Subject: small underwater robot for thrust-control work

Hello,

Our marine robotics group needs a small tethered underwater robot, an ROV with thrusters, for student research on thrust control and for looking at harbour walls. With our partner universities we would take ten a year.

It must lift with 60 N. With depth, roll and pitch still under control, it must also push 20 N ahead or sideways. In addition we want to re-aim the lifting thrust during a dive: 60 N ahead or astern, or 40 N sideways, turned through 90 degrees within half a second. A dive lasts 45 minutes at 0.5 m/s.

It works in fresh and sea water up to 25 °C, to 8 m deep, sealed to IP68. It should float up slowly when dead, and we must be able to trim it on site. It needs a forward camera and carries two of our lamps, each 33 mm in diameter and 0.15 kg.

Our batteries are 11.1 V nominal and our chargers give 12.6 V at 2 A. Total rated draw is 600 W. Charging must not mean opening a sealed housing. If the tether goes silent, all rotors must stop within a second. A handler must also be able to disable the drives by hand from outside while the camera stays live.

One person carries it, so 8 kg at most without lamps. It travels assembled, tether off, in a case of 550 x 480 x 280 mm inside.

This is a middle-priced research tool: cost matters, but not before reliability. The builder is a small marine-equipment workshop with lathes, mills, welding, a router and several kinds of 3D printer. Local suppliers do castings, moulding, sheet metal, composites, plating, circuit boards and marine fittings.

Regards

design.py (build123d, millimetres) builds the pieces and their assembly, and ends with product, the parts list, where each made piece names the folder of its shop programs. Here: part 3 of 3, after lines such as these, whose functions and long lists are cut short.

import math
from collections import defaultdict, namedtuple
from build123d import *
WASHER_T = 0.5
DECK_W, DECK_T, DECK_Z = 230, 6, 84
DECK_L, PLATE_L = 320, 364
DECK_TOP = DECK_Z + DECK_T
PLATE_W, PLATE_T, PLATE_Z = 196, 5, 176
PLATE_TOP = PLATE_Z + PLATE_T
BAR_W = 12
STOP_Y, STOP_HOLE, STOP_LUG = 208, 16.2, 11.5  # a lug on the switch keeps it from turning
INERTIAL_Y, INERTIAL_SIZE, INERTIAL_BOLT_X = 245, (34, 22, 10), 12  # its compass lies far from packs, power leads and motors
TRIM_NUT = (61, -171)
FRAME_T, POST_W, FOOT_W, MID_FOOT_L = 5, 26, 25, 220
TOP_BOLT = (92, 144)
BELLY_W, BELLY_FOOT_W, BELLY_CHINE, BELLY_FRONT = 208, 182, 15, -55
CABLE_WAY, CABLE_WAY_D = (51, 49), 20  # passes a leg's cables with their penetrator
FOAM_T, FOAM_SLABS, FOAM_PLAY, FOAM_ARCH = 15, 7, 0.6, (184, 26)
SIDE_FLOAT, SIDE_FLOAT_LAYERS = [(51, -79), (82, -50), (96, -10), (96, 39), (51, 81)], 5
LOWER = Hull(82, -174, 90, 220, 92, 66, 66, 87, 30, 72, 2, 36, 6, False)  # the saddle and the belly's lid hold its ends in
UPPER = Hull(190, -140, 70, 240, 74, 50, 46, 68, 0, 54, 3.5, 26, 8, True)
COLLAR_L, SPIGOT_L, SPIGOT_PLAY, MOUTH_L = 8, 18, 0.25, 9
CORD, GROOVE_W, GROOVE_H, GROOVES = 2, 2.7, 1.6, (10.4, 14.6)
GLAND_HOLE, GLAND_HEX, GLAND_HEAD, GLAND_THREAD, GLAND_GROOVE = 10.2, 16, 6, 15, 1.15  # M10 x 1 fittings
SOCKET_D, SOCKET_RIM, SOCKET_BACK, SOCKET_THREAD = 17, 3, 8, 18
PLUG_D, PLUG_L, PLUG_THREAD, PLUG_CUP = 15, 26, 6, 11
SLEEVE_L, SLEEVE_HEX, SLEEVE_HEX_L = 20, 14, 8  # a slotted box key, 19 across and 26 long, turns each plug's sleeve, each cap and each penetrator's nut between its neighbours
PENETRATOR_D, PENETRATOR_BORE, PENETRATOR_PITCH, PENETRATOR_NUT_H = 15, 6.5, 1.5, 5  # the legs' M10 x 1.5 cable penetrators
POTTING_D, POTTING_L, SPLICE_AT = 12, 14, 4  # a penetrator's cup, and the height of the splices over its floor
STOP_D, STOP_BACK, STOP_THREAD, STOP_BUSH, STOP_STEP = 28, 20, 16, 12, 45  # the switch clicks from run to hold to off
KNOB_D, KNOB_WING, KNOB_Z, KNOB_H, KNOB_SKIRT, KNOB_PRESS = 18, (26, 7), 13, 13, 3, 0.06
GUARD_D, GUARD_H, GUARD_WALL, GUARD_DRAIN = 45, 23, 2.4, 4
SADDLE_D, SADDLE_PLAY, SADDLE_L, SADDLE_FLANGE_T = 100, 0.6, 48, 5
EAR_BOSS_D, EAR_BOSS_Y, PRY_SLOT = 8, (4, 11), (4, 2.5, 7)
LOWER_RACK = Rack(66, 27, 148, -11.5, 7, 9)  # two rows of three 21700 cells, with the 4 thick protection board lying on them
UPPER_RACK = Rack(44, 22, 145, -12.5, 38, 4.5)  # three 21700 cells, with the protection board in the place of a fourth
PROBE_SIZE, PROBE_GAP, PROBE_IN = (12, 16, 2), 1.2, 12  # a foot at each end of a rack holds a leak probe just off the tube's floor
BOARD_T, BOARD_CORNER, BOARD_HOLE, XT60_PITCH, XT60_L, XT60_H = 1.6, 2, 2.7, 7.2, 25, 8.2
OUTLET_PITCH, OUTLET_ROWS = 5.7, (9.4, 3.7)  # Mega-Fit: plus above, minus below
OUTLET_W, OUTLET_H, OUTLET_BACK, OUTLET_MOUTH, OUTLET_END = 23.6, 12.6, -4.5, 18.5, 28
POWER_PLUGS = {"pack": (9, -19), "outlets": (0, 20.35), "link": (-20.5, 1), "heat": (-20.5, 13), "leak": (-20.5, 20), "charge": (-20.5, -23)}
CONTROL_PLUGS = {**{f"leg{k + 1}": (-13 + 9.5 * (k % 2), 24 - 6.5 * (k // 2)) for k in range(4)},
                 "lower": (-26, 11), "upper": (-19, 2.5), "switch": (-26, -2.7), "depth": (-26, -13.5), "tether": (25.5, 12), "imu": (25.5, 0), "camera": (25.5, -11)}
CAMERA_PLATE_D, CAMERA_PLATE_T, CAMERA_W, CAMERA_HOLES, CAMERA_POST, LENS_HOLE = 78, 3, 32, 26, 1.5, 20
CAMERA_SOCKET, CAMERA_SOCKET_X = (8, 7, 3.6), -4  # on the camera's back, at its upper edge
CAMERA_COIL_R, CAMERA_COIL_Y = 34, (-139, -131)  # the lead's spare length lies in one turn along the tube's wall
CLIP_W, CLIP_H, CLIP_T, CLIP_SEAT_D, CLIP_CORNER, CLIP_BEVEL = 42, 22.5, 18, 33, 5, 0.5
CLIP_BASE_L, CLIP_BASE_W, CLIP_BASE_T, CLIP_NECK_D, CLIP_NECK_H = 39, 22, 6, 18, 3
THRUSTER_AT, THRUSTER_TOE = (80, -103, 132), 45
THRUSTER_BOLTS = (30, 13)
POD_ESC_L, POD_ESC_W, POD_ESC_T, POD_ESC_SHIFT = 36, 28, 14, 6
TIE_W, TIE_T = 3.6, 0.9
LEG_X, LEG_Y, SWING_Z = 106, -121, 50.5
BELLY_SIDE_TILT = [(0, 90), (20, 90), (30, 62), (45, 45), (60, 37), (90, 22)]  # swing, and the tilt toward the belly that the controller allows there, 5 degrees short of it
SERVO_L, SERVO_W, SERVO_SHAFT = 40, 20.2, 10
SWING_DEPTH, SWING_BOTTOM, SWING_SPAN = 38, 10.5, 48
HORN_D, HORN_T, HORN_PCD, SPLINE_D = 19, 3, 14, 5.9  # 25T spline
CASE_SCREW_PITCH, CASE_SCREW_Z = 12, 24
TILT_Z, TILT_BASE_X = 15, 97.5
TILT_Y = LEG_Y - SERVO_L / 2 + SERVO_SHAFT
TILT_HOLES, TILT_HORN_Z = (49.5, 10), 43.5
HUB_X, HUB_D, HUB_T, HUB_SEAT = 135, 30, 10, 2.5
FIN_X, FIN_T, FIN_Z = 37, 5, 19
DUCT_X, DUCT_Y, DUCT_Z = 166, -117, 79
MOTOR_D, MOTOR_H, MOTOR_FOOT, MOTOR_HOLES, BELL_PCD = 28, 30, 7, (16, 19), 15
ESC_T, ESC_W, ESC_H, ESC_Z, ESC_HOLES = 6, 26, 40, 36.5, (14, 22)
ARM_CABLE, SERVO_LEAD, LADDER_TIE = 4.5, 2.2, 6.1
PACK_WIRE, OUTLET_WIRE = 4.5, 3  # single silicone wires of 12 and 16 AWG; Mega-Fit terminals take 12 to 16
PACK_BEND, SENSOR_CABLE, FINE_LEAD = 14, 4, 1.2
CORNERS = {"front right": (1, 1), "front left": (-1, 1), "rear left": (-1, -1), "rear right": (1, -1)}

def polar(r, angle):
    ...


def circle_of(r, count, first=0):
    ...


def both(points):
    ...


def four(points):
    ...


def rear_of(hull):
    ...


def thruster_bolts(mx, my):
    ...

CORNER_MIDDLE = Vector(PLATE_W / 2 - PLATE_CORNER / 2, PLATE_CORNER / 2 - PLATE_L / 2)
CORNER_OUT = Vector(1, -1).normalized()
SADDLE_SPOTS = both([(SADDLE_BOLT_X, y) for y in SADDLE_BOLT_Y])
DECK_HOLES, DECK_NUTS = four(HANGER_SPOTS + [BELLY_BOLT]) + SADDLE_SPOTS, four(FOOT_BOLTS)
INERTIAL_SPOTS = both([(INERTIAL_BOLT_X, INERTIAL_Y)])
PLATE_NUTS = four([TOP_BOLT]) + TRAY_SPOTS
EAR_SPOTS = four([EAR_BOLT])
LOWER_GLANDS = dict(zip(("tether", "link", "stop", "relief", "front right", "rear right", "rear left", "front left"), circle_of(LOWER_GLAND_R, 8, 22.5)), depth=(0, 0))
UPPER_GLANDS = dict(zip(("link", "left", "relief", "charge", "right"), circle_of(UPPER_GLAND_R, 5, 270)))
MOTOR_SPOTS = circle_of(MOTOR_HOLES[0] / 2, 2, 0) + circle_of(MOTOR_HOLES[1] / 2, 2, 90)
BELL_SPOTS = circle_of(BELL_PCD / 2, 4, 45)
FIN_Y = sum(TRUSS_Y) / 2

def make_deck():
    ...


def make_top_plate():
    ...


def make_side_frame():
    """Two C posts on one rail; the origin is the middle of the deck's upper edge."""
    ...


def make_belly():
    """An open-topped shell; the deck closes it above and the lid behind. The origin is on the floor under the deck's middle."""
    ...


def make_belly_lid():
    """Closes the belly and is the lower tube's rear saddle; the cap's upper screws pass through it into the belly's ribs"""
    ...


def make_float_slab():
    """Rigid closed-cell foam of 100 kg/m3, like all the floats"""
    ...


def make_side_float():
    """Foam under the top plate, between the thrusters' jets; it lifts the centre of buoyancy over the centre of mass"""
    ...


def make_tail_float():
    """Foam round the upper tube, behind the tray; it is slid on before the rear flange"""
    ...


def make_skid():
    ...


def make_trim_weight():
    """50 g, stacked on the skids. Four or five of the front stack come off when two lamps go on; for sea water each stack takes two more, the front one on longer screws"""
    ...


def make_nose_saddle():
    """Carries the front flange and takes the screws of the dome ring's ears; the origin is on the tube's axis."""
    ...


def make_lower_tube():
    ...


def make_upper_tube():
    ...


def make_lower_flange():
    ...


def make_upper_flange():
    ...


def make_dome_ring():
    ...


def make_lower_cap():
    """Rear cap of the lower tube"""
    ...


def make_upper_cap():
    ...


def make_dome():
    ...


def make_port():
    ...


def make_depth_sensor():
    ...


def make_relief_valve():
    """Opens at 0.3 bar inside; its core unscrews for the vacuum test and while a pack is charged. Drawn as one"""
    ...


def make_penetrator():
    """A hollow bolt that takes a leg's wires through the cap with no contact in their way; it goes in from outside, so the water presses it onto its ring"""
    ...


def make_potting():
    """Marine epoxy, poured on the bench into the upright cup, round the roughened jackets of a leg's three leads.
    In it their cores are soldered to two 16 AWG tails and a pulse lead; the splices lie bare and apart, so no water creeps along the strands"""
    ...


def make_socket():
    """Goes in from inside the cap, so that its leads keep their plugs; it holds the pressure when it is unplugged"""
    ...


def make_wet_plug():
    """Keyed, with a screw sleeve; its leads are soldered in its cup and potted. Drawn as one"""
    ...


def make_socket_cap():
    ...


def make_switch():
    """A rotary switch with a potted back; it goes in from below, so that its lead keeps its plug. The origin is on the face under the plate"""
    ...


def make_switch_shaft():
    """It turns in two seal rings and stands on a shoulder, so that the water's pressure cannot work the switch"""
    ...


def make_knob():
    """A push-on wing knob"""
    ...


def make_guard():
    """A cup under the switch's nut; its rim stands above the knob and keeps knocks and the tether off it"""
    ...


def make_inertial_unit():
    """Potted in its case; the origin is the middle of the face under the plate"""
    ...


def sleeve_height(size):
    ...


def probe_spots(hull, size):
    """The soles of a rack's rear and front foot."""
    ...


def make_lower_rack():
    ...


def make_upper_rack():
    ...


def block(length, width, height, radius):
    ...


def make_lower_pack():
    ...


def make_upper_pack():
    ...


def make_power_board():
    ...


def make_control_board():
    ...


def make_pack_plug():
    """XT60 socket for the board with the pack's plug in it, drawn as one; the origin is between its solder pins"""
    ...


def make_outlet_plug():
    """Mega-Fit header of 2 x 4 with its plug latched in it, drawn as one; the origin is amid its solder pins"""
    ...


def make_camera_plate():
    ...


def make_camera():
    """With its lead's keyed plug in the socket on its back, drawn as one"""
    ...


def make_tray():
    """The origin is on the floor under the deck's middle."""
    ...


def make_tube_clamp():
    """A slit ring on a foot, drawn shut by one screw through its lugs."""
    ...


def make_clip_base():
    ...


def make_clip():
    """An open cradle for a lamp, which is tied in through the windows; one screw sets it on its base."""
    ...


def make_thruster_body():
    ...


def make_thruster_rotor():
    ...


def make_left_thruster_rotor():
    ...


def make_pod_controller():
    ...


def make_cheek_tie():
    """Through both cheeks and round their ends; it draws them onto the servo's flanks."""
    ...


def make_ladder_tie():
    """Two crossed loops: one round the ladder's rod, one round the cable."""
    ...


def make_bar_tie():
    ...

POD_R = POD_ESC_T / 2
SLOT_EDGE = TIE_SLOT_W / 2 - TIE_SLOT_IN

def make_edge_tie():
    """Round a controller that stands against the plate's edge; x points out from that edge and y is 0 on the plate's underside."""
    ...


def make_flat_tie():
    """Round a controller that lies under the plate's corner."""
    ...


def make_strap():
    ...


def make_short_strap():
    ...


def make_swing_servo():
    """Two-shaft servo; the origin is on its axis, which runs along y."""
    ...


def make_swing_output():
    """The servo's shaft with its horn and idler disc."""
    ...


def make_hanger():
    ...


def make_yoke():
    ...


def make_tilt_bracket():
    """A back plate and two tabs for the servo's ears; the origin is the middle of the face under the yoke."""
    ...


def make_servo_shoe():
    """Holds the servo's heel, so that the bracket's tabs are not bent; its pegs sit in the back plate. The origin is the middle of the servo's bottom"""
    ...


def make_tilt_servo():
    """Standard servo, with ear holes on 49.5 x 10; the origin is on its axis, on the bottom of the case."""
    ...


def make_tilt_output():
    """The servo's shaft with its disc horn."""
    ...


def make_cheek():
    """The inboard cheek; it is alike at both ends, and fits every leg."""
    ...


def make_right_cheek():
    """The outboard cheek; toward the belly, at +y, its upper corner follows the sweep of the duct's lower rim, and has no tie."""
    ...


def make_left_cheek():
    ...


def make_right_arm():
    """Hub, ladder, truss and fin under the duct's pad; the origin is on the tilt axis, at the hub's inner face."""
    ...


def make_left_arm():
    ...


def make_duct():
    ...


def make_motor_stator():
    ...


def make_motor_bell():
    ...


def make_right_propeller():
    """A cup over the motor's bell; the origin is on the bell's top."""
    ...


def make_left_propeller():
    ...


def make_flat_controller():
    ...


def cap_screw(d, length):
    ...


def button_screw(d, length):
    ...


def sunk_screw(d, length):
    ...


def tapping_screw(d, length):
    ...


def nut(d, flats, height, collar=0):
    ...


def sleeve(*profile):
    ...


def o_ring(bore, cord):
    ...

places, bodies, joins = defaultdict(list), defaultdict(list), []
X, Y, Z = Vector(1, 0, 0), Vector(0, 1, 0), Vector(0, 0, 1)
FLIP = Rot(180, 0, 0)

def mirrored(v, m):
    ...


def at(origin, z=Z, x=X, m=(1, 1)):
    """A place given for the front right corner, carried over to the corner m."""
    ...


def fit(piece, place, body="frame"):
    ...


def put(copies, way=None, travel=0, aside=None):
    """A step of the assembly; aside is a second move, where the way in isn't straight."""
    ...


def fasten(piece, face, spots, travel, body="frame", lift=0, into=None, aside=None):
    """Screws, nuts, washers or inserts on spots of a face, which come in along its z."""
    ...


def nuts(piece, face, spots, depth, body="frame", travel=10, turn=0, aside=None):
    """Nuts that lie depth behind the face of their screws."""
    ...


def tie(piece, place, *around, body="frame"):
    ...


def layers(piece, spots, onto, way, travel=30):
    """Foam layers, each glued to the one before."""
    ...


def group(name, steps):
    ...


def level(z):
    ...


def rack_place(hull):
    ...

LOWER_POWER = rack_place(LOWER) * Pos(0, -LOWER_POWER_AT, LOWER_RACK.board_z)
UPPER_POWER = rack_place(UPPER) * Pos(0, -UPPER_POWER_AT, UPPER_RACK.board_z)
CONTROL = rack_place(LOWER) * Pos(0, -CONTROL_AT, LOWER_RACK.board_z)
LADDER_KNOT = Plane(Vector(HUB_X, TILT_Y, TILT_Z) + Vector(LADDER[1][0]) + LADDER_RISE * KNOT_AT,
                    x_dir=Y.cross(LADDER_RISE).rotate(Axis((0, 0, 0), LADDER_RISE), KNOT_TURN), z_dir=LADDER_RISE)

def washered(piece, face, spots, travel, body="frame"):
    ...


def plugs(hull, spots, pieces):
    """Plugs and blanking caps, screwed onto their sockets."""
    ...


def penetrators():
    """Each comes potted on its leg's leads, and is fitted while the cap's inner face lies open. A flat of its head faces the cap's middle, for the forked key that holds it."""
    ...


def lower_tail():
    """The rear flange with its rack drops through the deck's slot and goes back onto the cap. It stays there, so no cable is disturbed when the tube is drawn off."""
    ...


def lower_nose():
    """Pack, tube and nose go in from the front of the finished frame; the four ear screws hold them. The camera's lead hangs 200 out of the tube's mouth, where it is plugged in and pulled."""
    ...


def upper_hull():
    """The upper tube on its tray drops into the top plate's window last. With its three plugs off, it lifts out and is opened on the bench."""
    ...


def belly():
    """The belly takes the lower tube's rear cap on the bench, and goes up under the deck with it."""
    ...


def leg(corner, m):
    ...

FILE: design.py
def thruster(corner, m):
    hand = "Right" if m[0] == m[1] else "Left"
    ahead = Vector(*polar(1, 270 - THRUSTER_TOE))
    place = at(THRUSTER_AT, x=ahead, m=m)
    body, rotor = fit(f"{hand} thruster", place), fit(f"{hand} thruster rotor", at(THRUSTER_AT, ahead, Z, m), f"{corner} screw")
    joints.append({"name": f"{corner} thruster", "type": "hinge", "on": "frame", "moves": f"{corner} screw", "at": place.position, "axis": mirrored(ahead, m) * m[0] * m[1]})
    drives.append({"joint": f"{corner} thruster", "by": [body, rotor], "rated": 0.08, "peak": 0.15, "speed": 27000, "brake": False})
    steps = [put([body, rotor], -Z, 20)]
    if m[1] > 0:
        base = fit("Clip base", place * level(PLATE_TOP - THRUSTER_AT[2]))
        neck = at((*THRUSTER_AT[:2], PLATE_TOP + CLIP_BASE_T + CLIP_NECK_H), m=m)
        steps += [put(base, Z, 10), fasten("Insert M3", neck, [(0, 0)], 8, into=base), fasten("Cap screw M3x16", level(PLATE_TOP + CLIP_BASE_T), thruster_bolts(*m), 20),
                  put(fit("Clip", neck), Z, 10), fasten("Cap screw M3x8", neck, [(0, 0)], 30, lift=2.5)]
    else:
        steps.append(fasten("Cap screw M3x10", level(PLATE_TOP), thruster_bolts(*m), 14))
    return steps


def thruster_controller(m):
    edge, along, flat = CORNER_MIDDLE + Z * PLATE_Z, Z.cross(CORNER_OUT), m[0] == m[1]
    middle = edge + CORNER_OUT * (SLOT_EDGE + POD_ESC_W / 2 if flat else POD_R) - along * POD_ESC_SHIFT - Z * POD_R
    pod = fit("Thruster controller", at(middle, Z if flat else CORNER_OUT, along, m))
    return [put(pod, mirrored(CORNER_OUT, m), 30), tie("Flat tie" if flat else "Edge tie", at(edge, -along * m[0] * m[1], CORNER_OUT, m), pod, "Top plate-1")]

def tongue_works():
    """Stop switch and inertial unit share one plug, and both go under the tongue from below."""
    seat, body = Pos(0, STOP_Y, PLATE_Z), "stop knob"
    switch, shaft, knob = fit("Stop switch", seat), fit("Stop shaft", seat, body), fit("Stop knob", seat * level(KNOB_Z), body)
    joins.append([knob, shaft, "press"])
    joints.append({"name": "stop", "type": "hinge", "on": "frame", "moves": body, "at": seat.position, "axis": Z, "range": [0, 2 * STOP_STEP], "holds_by": [switch, shaft]})
    return [put([switch, shaft], -Z, 30), put(fit("Switch guard", seat * level(PLATE_T)), Z, 20), fasten("Switch nut", seat, [(0, 0)], 25, lift=PLATE_T + GUARD_WALL), put(knob, Z, 20),
            put(fit("Inertial unit", Pos(0, INERTIAL_Y, PLATE_Z)), -Z, 10), fasten("Cap screw M3x10", level(PLATE_TOP), INERTIAL_SPOTS, 14)]


def upper_works():
    plate = fit("Top plate", level(PLATE_Z))
    trim = fit("Trim nut", Pos(*TRIM_NUT, PLATE_TOP) * Rot(0, 0, 10))
    joins.append([trim, plate, "glue"])
    frame_top = level(PLATE_TOP + FRAME_T)
    floats = [step for turn in (0, 180) for step in
              layers("Side float", [level(PLATE_Z - (k + 0.5) * FOAM_T) * Rot(0, turn, 0) for k in range(SIDE_FLOAT_LAYERS)], plate, -Z)]
    steps = [put(plate), fasten("Broaching nut M3", level(PLATE_Z) * FLIP, [(x, -y) for x, y in PLATE_NUTS], 6, into=plate),
             *tongue_works(), *floats, *[step for corner, m in CORNERS.items() for step in thruster(corner, m)],
             *[put(fit("Side frame", at((DECK_W / 2, 0, DECK_TOP), m=(s, s))), X * s, 45) for s in (1, -1)], fasten("Sunk screw M3x16", frame_top, four([TOP_BOLT]), 20),
             *[step for m in CORNERS.values() for step in thruster_controller(m)], tie("Bar tie", at((0, -PLATE_L / 2, PLATE_TOP), X, Y), plate), put(trim, Z, 10)]
    return [group("upper works", steps), put("@upper works", Z, 60), fasten("Cap screw M3x16", level(DECK_TOP + FRAME_T), DECK_NUTS, 130)]


def deck():
    plate, saddle = fit("Deck", level(DECK_Z)), fit("Nose saddle", Pos(0, LOWER.front, LOWER.z))
    return [put(plate), fasten("Broaching nut M3", level(DECK_Z) * FLIP, DECK_NUTS, 6, into=plate),
            group("saddle", [put(saddle), fasten("Insert M2.5", at((0, LOWER.front + EAR_BOSS_Y[1], LOWER.z), Y, -X), EAR_SPOTS, 8, into=saddle)]), put("@saddle", -Z, 25),
            *washered("Cap screw M3x16", level(DECK_TOP), SADDLE_SPOTS, 20), nuts("Lock nut M3", level(DECK_Z), SADDLE_SPOTS, SADDLE_FLANGE_T)]


joints, drives = [], []
order = [*deck(), *belly(), *[step for corner, m in CORNERS.items() for step in leg(corner, m)], *penetrators(), *lower_tail(), *upper_works(),
         plugs(LOWER, LOWER_GLANDS, {"tether": "Socket cap", "link": "Link plug", "stop": "Stop plug"}), *lower_nose(), *upper_hull()]


# ---- Cables; the loops at the legs hang free and take up both joints, but their points are given on the nearest body

def cable(d, finish, *runs):
    """runs: a body and the points that lie on it; each point heads between its neighbours."""
    spots = [(body, Vector(p)) for body, points in runs for p in points]
    heads = [(b[1] - a[1]).normalized() for a, b in zip(spots, spots[1:])]
    ways = [heads[0], *((a * (q[1] - p[1]).length + b * (p[1] - o[1]).length).normalized() for a, b, o, p, q in zip(heads, heads[1:], spots, spots[1:], spots[2:])), heads[-1]]
    return {"d": d, "finish": finish, "through": [[body, [round(v, 2) for v in p], [round(v, 3) for v in way]] for (body, p), way in zip(spots, ways)]}


def plug(place, spot, rise=0):
    return (place * Pos(*spot, BOARD_T + rise)).position


def shifted(points, m, lift=0):
    return [mirrored(p, m) + Z * lift for p in points]


def behind(hull, spot, y):
    """A point on the axis of a fitting, y behind the cap's inner face."""
    return Vector(-spot[0], rear_of(hull) + y, hull.z + spot[1])


def s_bend(a, b):
    """Two equal arcs from a to b, for a lead that runs along y at both ends."""
    run, side = Y * (b - a).Y, b - a - Y * (b - a).Y
    turn = 2 * math.atan(side.length / run.length)
    half = [(run * math.sin(t) + side.normalized() * run.length * (1 - math.cos(t))) / (2 * math.sin(turn)) for t in (0, turn / 2, turn)]
    return [a + p for p in half] + [b - p for p in half[1::-1]]


def u_turn(a, b, way):
    """A half circle from a to b that bulges along way."""
    middle = (a + b) / 2
    return [middle + (a - middle) * u + way * (a - middle).length * v for u, v in circle_of(1, 8)[:5]]


def into_plug(hull, spot, aside=(0, 0)):
    """The last two points of a lead that ends in a wet plug's cup."""
    return [behind(hull, spot, SOCKET_THREAD - PLUG_THREAD + PLUG_L + y) + Vector(aside[0], 0, aside[1]) for y in (4, -1)]


def from_socket(hull, spot, aside=(0, 0)):
    """The first two points of a lead that leaves a socket's back."""
    return [behind(hull, spot, -SOCKET_BACK - y) + Vector(aside[0], 0, aside[1]) for y in (0, 2)]


def into_penetrator(hull, spot, aside):
    """The last points of a lead in a penetrator's cup; its cores close in to their splices on the tails."""
    floor, side = behind(hull, spot, hull.cap_t + GLAND_HEAD), Vector(aside[0], 0, aside[1])
    return [floor + side + Y * (POTTING_L + y) for y in (5, 0)] + [floor + side / 2 + Y * SPLICE_AT]


def from_penetrator(hull, spot, aside):
    """The first points of a tail, from its splice through the penetrator's bore."""
    return [behind(hull, spot, hull.cap_t + y) + Vector(aside[0], 0, aside[1]) for y in (GLAND_HEAD + SPLICE_AT, 1 - GLAND_THREAD, -1 - GLAND_THREAD)]


def drop(place, spot, *heights):
    """The last points of a lead that comes down from above into a socket."""
    return [plug(place, spot, rise) for rise in (*heights, 0)]


BLACK, RED, GREY, SERVO_COLOUR = "black rubber", "#c0281e plastic", "grey plastic", "#e07818 plastic"
# From the ladder round the front of the cheeks; the legs on one diagonal hang their loop low, the others high
LOOPS = {1: [(130, -143, 45), (123, -162, 37), (102, -176, 30), (79, -175, 25), (53, -162, 22), (33, -140, 25)],
         -1: [(132, -137, 57), (131, -152, 62), (121, -170, 61), (98, -179, 54), (77, -165, 42), (68, -134, 32)]}
TILT_LOOPS = {1: [(104, -154, 13), (101, -160, 7), (92, -160, 4), (76, -144, 3), (62, -122, 4), (54, -106, 14), (50, -100, 34)],
              -1: [(101, -152, 16), (92, -157, 24), (88, -155, 38), (82, -146, 46), (62, -132, 38), (48, -110, 35)]}
SWING_LOOP = [(82, -115, 77), (79, -100, 78), (78, -86, 66), (78, -82, 42), (72, -82, 22), (58, -84, 17), (49, -91, 26), (50, -92, 42)]


# Where a leg's three leads lie in its penetrator's cup, and the way of the rear ones to it
IN_CUP = [(0, -2.2), (1.9, 2.8), (-1.9, 2.8)]
REAR_WAY = [(48, 169, 44), (23, 159, 55), (10.5, 132, 59.5)]


def leg_cables(corner, m):
    """The controller's supply and the two servos' leads, which end in one penetrator: a leg comes off with its harness."""
    arm, yoke, hand, ahead = f"{corner} arm", f"{corner} yoke", m[0] * m[1], m[1] > 0
    knot = LADDER_KNOT.from_local_coords((0, LADDER_TIE, 0))
    esc_x, esc_y = HUB_X + FIN_X + FIN_T + ESC_T / 2, TILT_Y + FIN_Y + ESC_W / 2

    def trunk(x, z):
        end = into_penetrator(LOWER, LOWER_GLANDS[corner], (x * m[0], z))
        if not ahead:
            return shifted([Vector(p) + Vector(x, -x, z) for p in REAR_WAY], (m[0], 1)) + end
        way = shifted([(CABLE_WAY[0] - x, y, CABLE_WAY[1] + z) for y in (BELLY_FRONT - 15, BELLY_FRONT, rear_of(LOWER), end[0].Y - 8, end[0].Y)], m)
        return way[:-1] + u_turn(way[-1], end[0], Y) + end[1:]

    loop = LOOPS[hand] + [(33 if hand > 0 else 56, -108, 34)] if ahead else LOOPS[hand][:4]
    return [cable(3, BLACK, (arm, shifted([(DUCT_X, DUCT_Y + MOTOR_D / 2, 86), (DUCT_X, -99, 86), (169, -90, 80), (176, -90, 69), (esc_x, -101, 63), (esc_x, esc_y, 63)], m))),
            cable(ARM_CABLE, BLACK, (arm, shifted([(esc_x, esc_y, 35), (180, -108, 33), (176, -99, 32), (159, -92, 35), (150, -96, 38), knot + LADDER_KNOT.x_dir * 3, knot - LADDER_KNOT.x_dir * 3], m)),
                  (yoke, shifted([(134, -126, 48 if hand > 0 else 51)], m)), ("frame", shifted(loop, m) + trunk(*IN_CUP[0]))),
            cable(SERVO_LEAD, SERVO_COLOUR, ("frame", shifted([(LEG_X - SERVO_W / 2 - x, LEG_Y, SWING_Z + CASE_SCREW_Z) for x in (3, 8)] +
                                                              (SWING_LOOP if ahead else [(78, -128, 72), (74, -154, 64), (64, -169, 55)]), m) + trunk(*IN_CUP[2]))),
            cable(SERVO_LEAD, SERVO_COLOUR, (yoke, shifted([(TILT_BASE_X + 6, TILT_Y - SERVO_SHAFT - y, TILT_Z) for y in (3, 6)], m)),
                  ("frame", shifted(TILT_LOOPS[hand] if ahead else [(100, -157, 14), (86, -162, 15), (68, -162, 33)], m) + trunk(*IN_CUP[1])))]


def thruster_cables(m):
    """A controller's lead to a thruster, at the front across the bar to the one on the other side, and its supply from the upper tube."""
    flat, side = m[0] == m[1], (m[0], 1)
    end = into_plug(UPPER, UPPER_GLANDS["right" if m[0] > 0 else "left"], (0, 3 * m[1]))
    pod = [(-64, -119, 166), (-70.5, -112.5, 166)]
    inboard, flank = ([(63, -178.5, 169)], [(76, -162, 169), (68, -153, 169)]) if flat else ([(77, -173, 170)], [(79.5, -170.5, 163.5), (67.5, -158.5, 165)])
    if m[1] < 0:
        lead = flank + [(60, -134, 166)] + shifted(pod, (-1, 1))
        supply = shifted(inboard + ([(56, -185.5, 169)] if flat else [(66, -172, 170), (52, -184, 170)]) + [(38, -191, 170), (22, -184, 171.5), (15.5, -170, 178)], m) + end
    else:
        lane, under = -PLATE_L / 2 + (3.5 if flat else BAR_W - 3.5), PLATE_Z - 2.4
        cross = [(-22, lane + 3, 171), (-44, -160, 164), (-55, -138, 166)] if flat else [(-24, lane, under), (-47, -167, 169), (-58, -143, 164)]
        lead = inboard + [(52, lane, 171.5) if flat else (62, lane + 1, 172.5), (20, lane, under), (0, lane, under)] + cross + pod
        turn = mirrored((43, end[0].Y, 176), side)
        supply = shifted(flank + [(55, -128, 170), (49, -105, 170), (48.5, -85, 170), (48.5, -65, 170), (48.5, 70, 170), (48.5, 90, 170), (48, 110, 170), (44, 135, 171), (43, 150, 174.5)], m) + u_turn(turn, end[0], Y) + end[1:]
    return [cable(ARM_CABLE, BLACK, ("frame", points)) for points in (shifted(lead, m), supply)]


def outer_cables():
    """The link between the tubes, with a plug at each end, and the leads of the stop switch and the inertial unit, which end in one plug."""
    link = into_plug(LOWER, LOWER_GLANDS["link"])[::-1] + [(-9, 135, 109), (-7, 163, 127), (-3, 175, 152), (-1, 171, 168)] + into_plug(UPPER, UPPER_GLANDS["link"])
    stop = [(0, STOP_Y, PLATE_Z - STOP_BACK - z) for z in (0, 8)] + [(4, 190, 120), (9, 150, 108)] + into_plug(LOWER, LOWER_GLANDS["stop"], (0, 2.4))
    compass = [(0, INERTIAL_Y, PLATE_Z - INERTIAL_SIZE[2] - z) for z in (0, 8)] + [(2, 228, 131), (5, 194, 113), (9, 150, 103)] + into_plug(LOWER, LOWER_GLANDS["stop"], (0, -2.4))
    return [cable(ARM_CABLE, BLACK, ("frame", link)), cable(ARM_CABLE, BLACK, ("frame", stop)), cable(SENSOR_CABLE, BLACK, ("frame", compass))]


def power_wires(hull, size, board, from_fitting, fittings):
    """Plus and minus, each a wire of its own: from the pack to the board, and from each outlet to its socket or penetrator. fittings: spot, and x of the pair in it, from left to right."""
    found, d = [], OUTLET_WIRE
    for finish, pole, row in ((RED, 1, OUTLET_ROWS[0]), (BLACK, -1, OUTLET_ROWS[1])):
        end = plug(board, (POWER_PLUGS["pack"][0] - pole * XT60_PITCH / 2, POWER_PLUGS["pack"][1] - XT60_L), XT60_H / 2)
        start = Vector(end.X, rack_place(hull).position.Y - size.pack_end - size.pack_l, end.Z - 2 * PACK_BEND)
        top, lag = Vector(end.X, start.Y - 3, end.Z), Y * (d + 0.8) * (pole < 0)
        found.append(cable(PACK_WIRE, finish, ("frame", [start, *u_turn(start - Y * 3, top, -Y), top + Y * 8, end])))
        for k, (spot, x) in enumerate(fittings):
            start, end = from_fitting(hull, spot, (x, pole * (d / 2 + 0.2))), plug(board, ((k - 1.5) * OUTLET_PITCH, POWER_PLUGS["outlets"][1] + OUTLET_END), row)
            found.append(cable(d, finish, ("frame", [*start[:-1], *s_bend(start[-1] - lag, end + Y * (d + 1) - lag), end])))
    return found


def signal(start, way, board, spot, d=1.6):
    return cable(d, GREY, ("frame", [*start, *way, *drop(board, spot, 9)]))


def guard_leads(hull, size, board, leak_way, heat_spot, heat_way):
    """The front leak probe's lead runs under the rack to the rear one, and theirs on to the power board; so does the lead of the pack's thermistor."""
    origin, half = rack_place(hull).position, Y * PROBE_SIZE[1] / 2
    rear, front = (origin + spot - Z * PROBE_SIZE[2] / 2 for spot in probe_spots(hull, size))
    rise = Z * (origin.Z + size.pack_z - sleeve_height(size) / 2 - FINE_LEAD - rear.Z)
    chain = [*s_bend(front + half, front + 4 * half + rise), front + 5 * half + rise, rear - 5 * half + rise, *s_bend(rear - 4 * half + rise, rear - half)]
    face = origin + Vector(heat_spot[0], -size.pack_end - size.pack_l, size.pack_z + heat_spot[1])
    return [cable(FINE_LEAD, GREY, ("frame", chain)), signal([rear + half, rear + half + Y], leak_way, board, POWER_PLUGS["leak"], FINE_LEAD),
            signal([face, face - Y * 2], heat_way, board, POWER_PLUGS["heat"], FINE_LEAD)]


def camera_lead():
    """275 long: up from the camera's socket, once round the tube's wall, and back to the control board."""
    socket = Vector(CAMERA_SOCKET_X, LOWER.front + COLLAR_L + SPIGOT_L + CAMERA_PLATE_T + CAMERA_POST + BOARD_T + CAMERA_SOCKET[2] / 2, LOWER.z + CAMERA_W / 2)
    first, last = CAMERA_COIL_Y
    coil = [(-x, first + (last - first) * k / 11, LOWER.z + z) for k, (x, z) in enumerate(circle_of(CAMERA_COIL_R, 12, 120))]
    return signal([socket, socket + Z * 6], coil + [(13, -124, 112), (21, -114, 108)], CONTROL, CONTROL_PLUGS["camera"])


def lower_cables():
    def out(key, x=0, z=0):
        return from_socket(LOWER, LOWER_GLANDS[key], (x, z))

    pulses = {"front left": ("leg3", [(-25, 47, 76), (-22, 25, 92), (-19, -1, 100), (-16, -50, 105), (-15, -66, 106)]),
              "rear left": ("leg1", [(-13, 45, 62), (-12, 39, 74), (-13, 31, 89), (-14, 17, 95), (-15, -22, 103), (-13, -57, 106)]),
              "rear right": ("leg2", [(13, 45, 62), (14, 36, 77), (15, 31, 91), (15, 28, 95), (7, -18, 111), (-1, -57, 108)]),
              "front right": ("leg4", [(25, 46, 76), (21, 28, 91), (16, 6, 107), (8, -30, 112), (0, -64, 108)])}
    return [
        *power_wires(LOWER, LOWER_RACK, LOWER_POWER, from_penetrator, [(LOWER_GLANDS[corner], 0) for corner in pulses]),
        *[signal(from_penetrator(LOWER, LOWER_GLANDS[corner], (2.2 * CORNERS[corner][0], 0)), way, CONTROL, CONTROL_PLUGS[key]) for corner, (key, way) in pulses.items()],
        signal(out("link"), [(-14, 12, 110), (-15, -16, 111), (-17, -71, 111), (-18, -82, 110)], CONTROL, CONTROL_PLUGS["upper"], 2.5),
        signal(out("stop", -1.5), [(-2, 17, 112), (-9, -18, 114), (-19, -62, 113), (-24, -88, 108)], CONTROL, CONTROL_PLUGS["switch"]),
        signal(out("stop", 1.5), [(17, 14, 107), (21, -20, 108), (25, -66, 108), (26, -85, 107)], CONTROL, CONTROL_PLUGS["imu"]),
        signal(out("tether", 0, 2), [(-16, 29, 103), (-4, 5, 111), (9, -28, 114), (19, -63, 111), (23, -77, 108)], CONTROL, CONTROL_PLUGS["tether"], 2),
        signal(out("tether", 0, -2), [(-24, 34, 94), (-26, 2, 104), (-24, -24, 108), (-22, -38, 109)], LOWER_POWER, POWER_PLUGS["charge"], 2.5),
        signal([behind(LOWER, (0, 0), y) for y in (-11, -13)], [(0, 42, 89), (0, 34, 102), (0, 9, 113), (-6, -28, 113), (-16, -83, 111), (-21, -97, 109)], CONTROL, CONTROL_PLUGS["depth"]),
        signal(drop(LOWER_POWER, POWER_PLUGS["link"], 9)[::-1], [(-20, -32, 109), (-23, -61, 110), (-25, -76, 108)], CONTROL, CONTROL_PLUGS["lower"], 2),
        camera_lead(),
        *guard_leads(LOWER, LOWER_RACK, LOWER_POWER, [(-1, 34, 47), (-5, 37, 54), (-14, 36, 66), (-25, 33, 86), (-24, 17, 98), (-23, 9, 102)],
                     (-22, 3.5), [(-24, -124, 77), (-27, -121, 82), (-31, -100, 89), (-25, -41, 102), (-23, -26, 105)])]


def upper_cables():
    def out(key, x=0, z=0):
        return from_socket(UPPER, UPPER_GLANDS[key], (x, z))

    found = power_wires(UPPER, UPPER_RACK, UPPER_POWER, from_socket, [(UPPER_GLANDS[key], x) for key in ("left", "right") for x in (-1.7, 1.7)])
    for key, s in (("left", -1), ("right", 1)):
        start, end = out("link", 3 * s), out(key, 0, -4)
        found.append(cable(1.6, GREY, ("frame", [start[0], *u_turn(start[1], end[1], -Y), end[0]])))
    return found + [
        signal(out("link"), [(-1, 96, 178), (-4, 74, 191), (-7, 45, 207), (-16, -10, 211), (-18, -22, 211)], UPPER_POWER, POWER_PLUGS["link"], 2),
        signal(out("charge"), [(6, 80, 205), (-5, 10, 213), (-10, -23, 216), (-17, -50, 211), (-18, -52, 210)], UPPER_POWER, POWER_PLUGS["charge"], 2.5),
        *guard_leads(UPPER, UPPER_RACK, UPPER_POWER, [(0, 88, 164), (0, 87, 172), (-1, 80, 180), (-4, 52, 203), (-14, 14, 208), (-18, -1, 209)],
                     (-16, 1.5), [(-18, -99, 184), (-21, -92, 191), (-24, -69, 198), (-23, -39, 206), (-22, -31, 208)])]


cables = [c for corner, m in CORNERS.items() for c in leg_cables(corner, m) + thruster_cables(m)] + outer_cables() + lower_cables() + upper_cables()


def copies(piece, shape):
    return [place * shape for place in places[piece]]


if __name__ == "__main__":
    assembly = Compound(children=[
        *copies("Deck", make_deck()),  # Deck
        *copies("Nose saddle", make_nose_saddle()),  # Nose saddle
        *copies("Belly", make_belly()),  # Belly
        *copies("Belly lid", make_belly_lid()),  # Belly lid
        *copies("Float slab", make_float_slab()),  # Float slab
        *copies("Skid", make_skid()),  # Skid
        *copies("Trim weight", make_trim_weight()),  # Trim weight
        *copies("Swing servo", make_swing_servo()),  # Swing servo
        *copies("Swing output", make_swing_output()),  # Swing output
        *copies("Hanger", make_hanger()),  # Hanger
        *copies("Tilt servo", make_tilt_servo()),  # Tilt servo
        *copies("Tilt output", make_tilt_output()),  # Tilt output
        *copies("Tilt bracket", make_tilt_bracket()),  # Tilt bracket
        *copies("Yoke", make_yoke()),  # Yoke
        *copies("Servo shoe", make_servo_shoe()),  # Servo shoe
        *copies("Cheek", make_cheek()),  # Cheek
        *copies("Right cheek", make_right_cheek()),  # Right cheek
        *copies("Left cheek", make_left_cheek()),  # Left cheek
        *copies("Cheek tie", make_cheek_tie()),  # Cheek tie
        *copies("Right arm", make_right_arm()),  # Right arm
        *copies("Motor stator", make_motor_stator()),  # Motor stator
        *copies("Motor bell", make_motor_bell()),  # Motor bell
        *copies("Duct controller", make_flat_controller()),  # Duct controller
        *copies("Ladder tie", make_ladder_tie()),  # Ladder tie
        *copies("Duct", make_duct()),  # Duct
        *copies("Right propeller", make_right_propeller()),  # Right propeller
        *copies("Left arm", make_left_arm()),  # Left arm
        *copies("Left propeller", make_left_propeller()),  # Left propeller
        *copies("Lower flange", make_lower_flange()),  # Lower flange
        *copies("Lower rack", make_lower_rack()),  # Lower rack
        *copies("Power board", make_power_board()),  # Power board
        *copies("Pack plug", make_pack_plug()),  # Pack plug
        *copies("Outlet plug", make_outlet_plug()),  # Outlet plug
        *copies("Control board", make_control_board()),  # Control board
        *copies("Lower cap", make_lower_cap()),  # Lower cap
        *copies("Leg penetrator", make_penetrator()),  # Leg penetrator
        *copies("Potting", make_potting()),  # Potting
        *copies("Thruster socket", make_socket()),  # Thruster socket
        *copies("Link socket", make_socket()),  # Link socket
        *copies("Stop socket", make_socket()),  # Stop socket
        *copies("Charge socket", make_socket()),  # Charge socket
        *copies("Thruster plug", make_wet_plug()),  # Thruster plug
        *copies("Link plug", make_wet_plug()),  # Link plug
        *copies("Stop plug", make_wet_plug()),  # Stop plug
        *copies("Socket cap", make_socket_cap()),  # Socket cap
        *copies("Stop switch", make_switch()),  # Stop switch
        *copies("Stop shaft", make_switch_shaft()),  # Stop shaft
        *copies("Stop knob", make_knob()),  # Stop knob
        *copies("Switch guard", make_guard()),  # Switch guard
        *copies("Tether socket", make_socket()),  # Tether socket
        *copies("Depth sensor", make_depth_sensor()),  # Depth sensor
        *copies("Top plate", make_top_plate()),  # Top plate
        *copies("Side float", make_side_float()),  # Side float
        *copies("Right thruster", make_thruster_body()),  # Right thruster
        *copies("Right thruster rotor", make_thruster_rotor()),  # Right thruster rotor
        *copies("Clip base", make_clip_base()),  # Clip base
        *copies("Clip", make_clip()),  # Clip
        *copies("Left thruster", make_thruster_body()),  # Left thruster
        *copies("Left thruster rotor", make_left_thruster_rotor()),  # Left thruster rotor
        *copies("Side frame", make_side_frame()),  # Side frame
        *copies("Thruster controller", make_pod_controller()),  # Thruster controller
        *copies("Flat tie", make_flat_tie()),  # Flat tie
        *copies("Edge tie", make_edge_tie()),  # Edge tie
        *copies("Bar tie", make_bar_tie()),  # Bar tie
        *copies("Camera plate", make_camera_plate()),  # Camera plate
        *copies("Camera", make_camera()),  # Camera
        *copies("Dome", make_dome()),  # Dome
        *copies("Dome ring", make_dome_ring()),  # Dome ring
        *copies("Lower pack", make_lower_pack()),  # Lower pack
        *copies("Lower tube", make_lower_tube()),  # Lower tube
        *copies("Upper flange", make_upper_flange()),  # Upper flange
        *copies("Port", make_port()),  # Port
        *copies("Upper rack", make_upper_rack()),  # Upper rack
        *copies("Upper pack", make_upper_pack()),  # Upper pack
        *copies("Upper cap", make_upper_cap()),  # Upper cap
        *copies("Relief valve", make_relief_valve()),  # Relief valve
        *copies("Tray", make_tray()),  # Tray
        *copies("Tail float", make_tail_float()),  # Tail float
        *copies("Upper tube", make_upper_tube()),  # Upper tube
        *copies("Tube clamp", make_tube_clamp()),  # Tube clamp
        *copies("Button screw M3x14", button_screw(3, 14)),  # Button screw M3x14
        *copies("Button screw M3x6", button_screw(3, 6)),  # Button screw M3x6
        *copies("Button screw M3x8", button_screw(3, 8)),  # Button screw M3x8
        *copies("Cap screw M2.5x10", cap_screw(2.5, 10)),  # Cap screw M2.5x10
        *copies("Cap screw M2.5x12", cap_screw(2.5, 12)),  # Cap screw M2.5x12
        *copies("Cap screw M2.5x14", cap_screw(2.5, 14)),  # Cap screw M2.5x14
        *copies("Cap screw M2.5x16", cap_screw(2.5, 16)),  # Cap screw M2.5x16
        *copies("Cap screw M2.5x5", cap_screw(2.5, 5)),  # Cap screw M2.5x5
        *copies("Cap screw M2.5x6", cap_screw(2.5, 6)),  # Cap screw M2.5x6
        *copies("Cap screw M2.5x8", cap_screw(2.5, 8)),  # Cap screw M2.5x8
        *copies("Cap screw M2x6", cap_screw(2, 6)),  # Cap screw M2x6
        *copies("Cap screw M3x10", cap_screw(3, 10)),  # Cap screw M3x10
        *copies("Cap screw M3x12", cap_screw(3, 12)),  # Cap screw M3x12
        *copies("Cap screw M3x16", cap_screw(3, 16)),  # Cap screw M3x16
        *copies("Cap screw M3x20", cap_screw(3, 20)),  # Cap screw M3x20
        *copies("Cap screw M3x8", cap_screw(3, 8)),  # Cap screw M3x8
        *copies("Broaching nut M3", sleeve((1.5, -1.5), (2.12, -1.5), (2.12, 0), (2.8, 0), (2.8, 1.5), (1.5, 1.5))),  # Broaching nut M3
        *copies("Clinch nut M3", sleeve((1.5, -0.9), (2.1, -0.9), (2.1, 0), (3.15, 0), (3.15, 1.5), (1.5, 1.5))),  # Clinch nut M3
        *copies("Gland nut", nut(10, 13, 3)),  # Gland nut
        *copies("Penetrator nut", nut(10, SLEEVE_HEX, PENETRATOR_NUT_H)),  # Penetrator nut
        *copies("Switch nut", nut(STOP_THREAD, 19, 3)),  # Switch nut
        *copies("Gland ring", o_ring(11, 1.5)),  # Gland ring
        *copies("Inertial unit", make_inertial_unit()),  # Inertial unit
        *copies("Insert M2.5", sleeve((1.25, 0), (1.75, 0), (1.75, -4), (1.25, -4))),  # Insert M2.5
        *copies("Insert M3", sleeve((1.5, 0), (2, 0), (2, -5), (1.5, -5))),  # Insert M3
        *copies("Leak probe", block(*PROBE_SIZE, 0.5)),  # Leak probe
        *copies("Lock nut M3", nut(3, 5.5, 2.4, 4)),  # Lock nut M3
        *copies("Lower face ring", o_ring(LOWER.seal, LOWER.cord)),  # Lower face ring
        *copies("Lower seal ring", o_ring(77, CORD)),  # Lower seal ring
        *copies("Strap", make_strap()),  # Strap
        *copies("Short strap", make_short_strap()),  # Short strap
        *copies("Nut M2.5", nut(2.5, 5, 2)),  # Nut M2.5
        *copies("Nut M3", nut(3, 5.5, 2.4)),  # Nut M3
        *copies("Sunk screw M3x10", sunk_screw(3, 10)),  # Sunk screw M3x10
        *copies("Sunk screw M3x16", sunk_screw(3, 16)),  # Sunk screw M3x16
        *copies("Sunk screw M3x30", sunk_screw(3, 30)),  # Sunk screw M3x30
        *copies("Tapping screw 2.2x6.5", tapping_screw(2.2, 6.5)),  # Tapping screw 2.2x6.5
        *copies("Tapping screw 2.9x13", tapping_screw(2.9, 13)),  # Tapping screw 2.9x13
        *copies("Trim nut", nut(12, 18, 10.8)),  # Trim nut
        *copies("Upper face ring", o_ring(UPPER.seal, UPPER.cord)),  # Upper face ring
        *copies("Upper seal ring", o_ring(57, CORD)),  # Upper seal ring
        *copies("Washer M2.5", sleeve((1.35, 0), (3, 0), (3, WASHER_T), (1.35, WASHER_T))),  # Washer M2.5
        *copies("Washer M3", sleeve((1.6, 0), (3.5, 0), (3.5, WASHER_T), (1.6, WASHER_T))),  # Washer M3
    ])

    def made(folder, material, finish, **more):
        return {"folder": folder, "material": material, "finish": finish, **more}

    def unit(name, finish, material, grams, **more):
        return {"bought": name, "finish": finish, "material": material, "grams": grams, **more}

    def tapped(d, pitch, spots, z0, z1):
        return [{"male": False, "d": d, "pitch": pitch, "from": [x, y, z0], "to": [x, y, z1]} for x, y in spots]

    white, cream, orange, black, blue = "#f0efe8 plastic", "#e6dfc6 plastic", "#f07a26 plastic", "#1c1c1e plastic", "#30388c plastic"
    red, dark, laminate, alloy = "#c8202c anodised", "#202022 anodised", "#2c2d2e paint", "aluminium 6061-T6"
    gland_thread = [{"male": True, "d": 10, "pitch": 1, "from": [0, 0, 0], "to": [0, 0, -GLAND_THREAD]}]
    socket_thread = [{"male": True, "d": 10, "pitch": 1, "from": [0, 0, 0], "to": [0, 0, SOCKET_THREAD]}]
    plug_thread = tapped(10, 1, [(0, 0)], 0, PLUG_THREAD)

    poles = {"Thruster": "4 pins of 10 A and 2 signal pins", "Link": "10 pins", "Stop": "8 pins",
             "Tether": "7 pins of 3 A", "Charge": "3 pins of 3 A"}
    pad_top = PLATE_Z - THRUSTER_AT[2]
    pad_threads = tapped(3, 0.5, four([(THRUSTER_BOLTS[0] / 2, THRUSTER_BOLTS[1] / 2)]), pad_top, pad_top - 6)
    horn_threads = [{"male": False, "d": 2.5, "pitch": 0.45, "from": [x, s * SWING_SPAN / 2, z], "to": [x, s * (SWING_SPAN / 2 - HORN_T), z]} for x, z in circle_of(HORN_PCD / 2, 4) for s in (1, -1)]
    swing_servo = "waterproof two-shaft robot servo 11.1 V (9 to 12.6 V) 5.0 N m with disc horns"
    tilt_servo = "waterproof standard servo 11.1 V (9 to 12.6 V) 2.0 N m with 25T disc horn"
    motor = "flooded brushless motor 2216 350 KV 12 V 110 W"
    stop_switch = "underwater rotary switch M16 x 1, off-hold-run with detents of 0.1 N m, potted lead, rated to 100 m, 24 V 1 A"
    thruster_unit = "ducted brushless thruster 12 V 60 W, {} propeller"
    pieces = {
        "Deck": made("deck", "phenolic laminate", laminate),
        "Top plate": made("top_plate", "phenolic laminate", "#1c1c1e paint"),
        "Side frame": made("side_frame", "PA12", white),
        "Belly": made("belly", "PETG", cream),
        "Belly lid": made("belly_lid", "PETG", cream),
        "Float slab": made("float_slab", "foam", "#d8d4c0 plastic"),
        "Side float": made("side_float", "foam", "#242426 plastic"),
        "Tail float": made("tail_float", "foam", "#242426 plastic"),
        "Skid": made("skid", "PETG", white),
        "Trim weight": made("trim_weight", "stainless steel 316", "stainless steel 316"),
        "Nose saddle": made("nose_saddle", "PA12", black),
        "Lower tube": made("lower_tube", "acrylic", "clear"),
        "Upper tube": made("upper_tube", "acrylic", "clear"),
        "Lower flange": made("lower_flange", alloy, dark),
        "Upper flange": made("upper_flange", alloy, dark),
        "Dome ring": made("dome_ring", alloy, red),
        "Lower cap": made("lower_cap", alloy, red),
        "Upper cap": made("upper_cap", "acrylic", "clear"),
        "Potting": made("potting", "cast epoxy", black),
        "Lower rack": made("lower_rack", "PA12", black),
        "Upper rack": made("upper_rack", "PA12", white),
        "Camera plate": made("camera_plate", "aluminium 5052-H32", "#1c1c1e paint"),
        "Power board": made("power_board", "FR4", "green"),
        "Control board": made("control_board", "FR4", "green"),
        "Tray": made("tray", "PETG", orange),
        "Tube clamp": made("tube_clamp", "PETG", black),
        "Switch guard": made("switch_guard", "PETG", orange),
        "Clip base": made("clip_base", "PETG", orange),
        "Clip": made("clip", "PETG", orange),
        "Hanger": made("hanger", "aluminium 5052-H32", "aluminium"),
        "Yoke": made("yoke", "aluminium 5052-H32", "aluminium"),
        "Tilt bracket": made("tilt_bracket", "aluminium 5052-H32", "aluminium"),
        "Servo shoe": made("servo_shoe", "PA12", black),
        "Cheek": made("cheek", "PETG", blue),
        "Right cheek": made("right_cheek", "PETG", blue),
        "Left cheek": made("left_cheek", "PETG", blue),
        "Right arm": made("right_arm", "PA12", white),
        "Left arm": made("left_arm", "PA12", white),
        "Duct": made("duct", "PETG", "#ebe8dd plastic"),
        "Right propeller": made("right_propeller", "PA12", white),
        "Left propeller": made("left_propeller", "PA12", white),
        "Dome": unit("acrylic camera dome 75 with flange", "clear", "acrylic", 35),
        "Port": unit("acrylic dome port for a 70 tube", "clear", "acrylic", 29),
        "Swing servo": unit(swing_servo, black, "PA6-GF30", 64),
        "Swing output": unit(swing_servo, "aluminium", alloy, 10, threads=horn_threads),
        "Tilt servo": unit(tilt_servo, black, "PA6-GF30", 54),
        "Tilt output": unit(tilt_servo, dark, alloy, 5, threads=tapped(2.5, 0.45, circle_of(HORN_PCD / 2, 4, 45), TILT_HORN_Z, TILT_HORN_Z - HORN_T)),
        "Motor stator": unit(motor, dark, alloy, 38, threads=tapped(3, 0.5, MOTOR_SPOTS, 0, 6)),
        "Motor bell": unit(motor, dark, "stainless steel 316", 28, threads=tapped(3, 0.5, BELL_SPOTS, MOTOR_H, MOTOR_H - 4.6)),
        "Right thruster": unit(thruster_unit.format("right-hand"), "#121214 plastic", "PC", 80, threads=pad_threads),
        "Right thruster rotor": unit(thruster_unit.format("right-hand"), "#1d4a96 plastic", "PC", 28),
        "Left thruster": unit(thruster_unit.format("left-hand"), "#121214 plastic", "PC", 80, threads=pad_threads),
        "Left thruster rotor": unit(thruster_unit.format("left-hand"), "#1d4a96 plastic", "PC", 28),
        "Duct controller": unit("potted reversible speed controller 12 V 20 A, flat", black, alloy, 14),
        "Thruster controller": unit("potted reversible speed controller 12 V 20 A", "#2a2a2c plastic", "PA6", 20),
        "Lower pack": unit("lithium-ion battery 3S2P 21700, 11.1 V 9000 mAh 60 A, with balancing protection and thermistor", "#6b4a3c plastic", "PVC", 460),
        "Upper pack": unit("lithium-ion battery 3S1P 21700, 11.1 V 4500 mAh 30 A, with balancing protection and thermistor", "#b8babc plastic", "PVC", 240),
        "Pack plug": unit("XT60 board connector with plug, 60 A", "#e0b030 plastic", "PA6", 8),
        "Outlet plug": unit("Mega-Fit board connector 2 x 4 with plug, 23 A a pin", black, "PA6", 14),
        "Inertial unit": unit("potted nine-axis inertial sensor with lead, rated to 100 m, 3.3 V", black, "PA6", 11, threads=tapped(3, 0.5, both([(INERTIAL_BOLT_X, 0)]), 0, -6)),
        "Leak probe": unit("leak sensor probe 3.3 V", "#d8d4c0 plastic", "FR4", 1),
        "Camera": unit("board camera 32 x 32 with M12 lens, 5 V 1 W", black, "FR4", 16),
        **{f"{use} socket": unit(f"wet bulkhead socket M10 x 1, rear-mounted, {pins}", dark, alloy, 7, threads=socket_thread) for use, pins in poles.items()},
        **{f"{use} plug": unit(f"wet cable plug M10 x 1 with hexagon sleeve and potting cup, {pins}", black, "acetal (POM)", 7, threads=plug_thread) for use, pins in poles.items() if f"{use} plug" in places},
        "Leg penetrator": unit("potted cable penetrator M10 x 1.5, 16 across flats, bore 6.5, Blue Robotics pattern", dark, alloy, 7, threads=[gland_thread[0] | {"pitch": PENETRATOR_PITCH}]),
        "Socket cap": unit("sealing cap M10 x 1 with hexagon, for a wet socket", black, "acetal (POM)", 4, threads=plug_thread),
        "Stop switch": unit(stop_switch, black, "PA6", 22, threads=[{"male": True, "d": STOP_THREAD, "pitch": 1, "from": [0, 0, 0], "to": [0, 0, STOP_BUSH]}]),
        "Stop shaft": unit(stop_switch, "stainless steel 316", "stainless steel 316", 4),
        "Stop knob": unit("push-on wing knob for a 6 mm D shaft", "#c8202c plastic", "PA6", 3),
        "Depth sensor": unit("pressure sensor M10 x 1, 3 bar, 3.3 V", red, alloy, 8, threads=gland_thread),
        "Relief valve": unit("pressure relief valve M10 x 1, 0.3 bar, with vent plug", "aluminium", alloy, 10, threads=gland_thread),
        **{name: unit(f"cable tie {width}", black, "PA6", 0.6) for name, width in [("Cheek tie", TIE_W), ("Bar tie", TIE_W), ("Edge tie", TIE_W), ("Flat tie", TIE_W), ("Ladder tie", 2.5)]},
        "Strap": unit("hook-and-loop strap 10 x 110", "black fabric", "fabric", 0.6),
        "Short strap": unit("hook-and-loop strap 10 x 100", "black fabric", "fabric", 0.6),
        **{name: {"bought": size, "finish": "#2a9a7c rubber" if name == "Upper face ring" else "black rubber", "material": "rubber FKM" if name == "Upper face ring" else "rubber NBR"}
           for name, size in [("Lower seal ring", "ORING 77x2"), ("Upper seal ring", "ORING 57x2"), ("Lower face ring", "ORING 72x2"), ("Upper face ring", "ORING 54x3.5"), ("Gland ring", "ORING 11x1.5")]},
        # Screws that have no lock nut carry a nylon locking patch, since liquid locker crazes acrylic and polycarbonate; they are listed plain
        **{name: {"bought": f"{standard} {name.split()[-1]}", "material": "stainless steel 316", "finish": "stainless steel 316"} for name in places
           for kind, standard in [("Cap screw", "ISO4762"), ("Button screw", "ISO7380"), ("Sunk screw", "ISO10642"), ("Tapping screw", "TAPPING"), ("Nut", "ISO4032"),
                                  ("Lock nut", "ISO10511"), ("Washer", "ISO7089"), ("Clinch nut", "CLINCH")] if name.startswith(kind)},
        "Gland nut": unit("panel nut M10 x 1, 13 across flats", "aluminium", alloy, 0.6, threads=tapped(10, 1, [(0, 0)], 0, 3)),
        "Penetrator nut": unit("panel nut M10 x 1.5, 14 across flats", dark, alloy, 1.2, threads=tapped(10, PENETRATOR_PITCH, [(0, 0)], 0, PENETRATOR_NUT_H)),
        "Switch nut": unit("panel nut M16 x 1, 19 across flats", "stainless steel 316", "stainless steel 316", 2.5, threads=tapped(STOP_THREAD, 1, [(0, 0)], 0, 3)),
        "Broaching nut M3": unit("knurled broaching nut M3 for laminates", "stainless steel 316", "stainless steel 316", 0.3, threads=tapped(3, 0.5, [(0, 0)], -1.5, 1.5)),
        "Trim nut": {"bought": "ISO4032 M12", "finish": "zinc steel"},
        "Insert M2.5": {"bought": "INSERT M2.5x4"},
        "Insert M3": {"bought": "INSERT M3x5"},
    }

    def every(joint, value):
        return {f"{corner} {joint}": value for corner in CORNERS}

    def running(turns):
        """To go ahead, the rear thrusters run in reverse."""
        return every("rotor", 360 * turns) | {f"{corner} thruster": 360 * turns * m[1] for corner, m in CORNERS.items()}

    product = {
        "name": "Two-tube underwater robot with tilting ducts",
        "yearly": 10,
        "pieces": pieces,
        "bodies": {"frame": bodies["frame"], **bodies},
        "joins": joins,
        "joints": joints,
        "drives": drives,
        "tools": [{"on": f"Clip-{k + 1}", "at": [s * THRUSTER_AT[0], THRUSTER_AT[1], PLATE_TOP + CLIP_BASE_T + CLIP_NECK_H + CLIP_H], "payload_kg": 0.15} for k, s in enumerate((1, -1))],
        "balances": True,
        "order": order,
        # Supply and drives
        # 11.1 V, 31 A rated, 60 A with every drive at its peak: lower pack, two 12 AWG wires, lower power board (cut-off, a 20 A fuse and a 23 A outlet for each leg), two 16 AWG tails to the splices in each leg's penetrator
        #   Each leg, 7.7 A rated and 14.9 A peak: duct controller (9.2 A; 2 x 0.75 mm2 and a pulse core; three cores on to its motor), swing and tilt servo (4.2 and 1.5 A at stall, potentiometers inside); three pulses from the control board
        #   A leg's plugs lie dry in the tube. The crimped contacts of its tails pass the cap's hole and the nut one by one, and then latch into the outlet plug and its pulse plug
        # 11.1 V, 20 A rated, 30 A peak: upper pack, two 12 AWG wires, upper power board (cut-off, its four fuses of 10 A), two 16 AWG wires for each thruster controller (7.5 A; 2 x 0.75 mm2 and a pulse core; three cores on to its thruster)
        # 11.1 V, 0.2 A: lower pack, a 1 A fuse of its own ahead of the cut-off, stop switch at hold or run, control board; no drive hangs on this feed
        # 5 V, 0.3 A and 3.3 V, 0.1 A: regulators on the control board; microcontroller, pulse chip, camera, tether driver, depth sensor, two leak probes in each tube, and through the stop plug the inertial unit, on a bus of its own
        # 12.6 V, 2 A from a 3S lithium-ion charger (constant current, then constant voltage, off at 0.2 A), with the hulls shut: the lower pack through three pins of the tether socket, the upper through its charge socket
        #   Each inlet has a fuse and a MOSFET that only the charger's plug closes: the charger holds the pack itself at 4.20 V a cell, and unplugged the pins are dead
        # Heat: each pack's thermistor reaches the microcontroller through its power board and link. Above 45 C it turns that pack's rotors down, evenly to nothing at 60 C; an open or shorted thermistor counts as hot
        #   From 25 C the upper pack gives full thrust for 4 minutes, and then stays under 54 C at 9 A or more
        # 150 Wh in all: about an hour at 0.5 m/s (3 A from the upper pack, 7 A from the lower)
        # Stop: both cut-offs conduct only while the enable line brings them over 7 V from the stop switch at run; at hold the drives are dead while camera, sensors and tether work on
        #   The line is fed through a high-side switch that limits it to 55 mA, and 1k holds it down on each board, so a cut or crushed cable stops the drives. Only earthed pins lie next to it: water in a plug neither stops them nor keeps them on
        #   The microcontroller opens the line at the pilot's command, at a leak, when the tether is silent for 0.5 s, and when it is reset. It reads the line back, and stops all pulses and warns the pilot if the line does not follow
        # The water cools the motors and controllers and wets their bushings; out of water the rotors stay off
        "cables": cables,
        "show": [{"move": running(3), "seconds": 1, "steady": True},
                 {"move": running(7) | every("tilt", 60), "seconds": 1.3},
                 {"move": running(11) | every("tilt", -45), "seconds": 1.5},
                 {"move": running(14) | every("tilt", 0) | every("swing", 50), "seconds": 1.3},
                 {"move": running(17) | every("swing", 0), "seconds": 1.1}],
        "spec": {"grams": 6000,
                 "volts": 11.1, "watts": 600, "ip": 68, "belly_side_tilt_by_swing": BELLY_SIDE_TILT,
                 "loads": [{"on": "Duct-1", "newtons": 17, "way": Z}, {"on": "Right thruster-1", "newtons": 10, "way": [*polar(1, 270 - THRUSTER_TOE), 0]}]},
    }
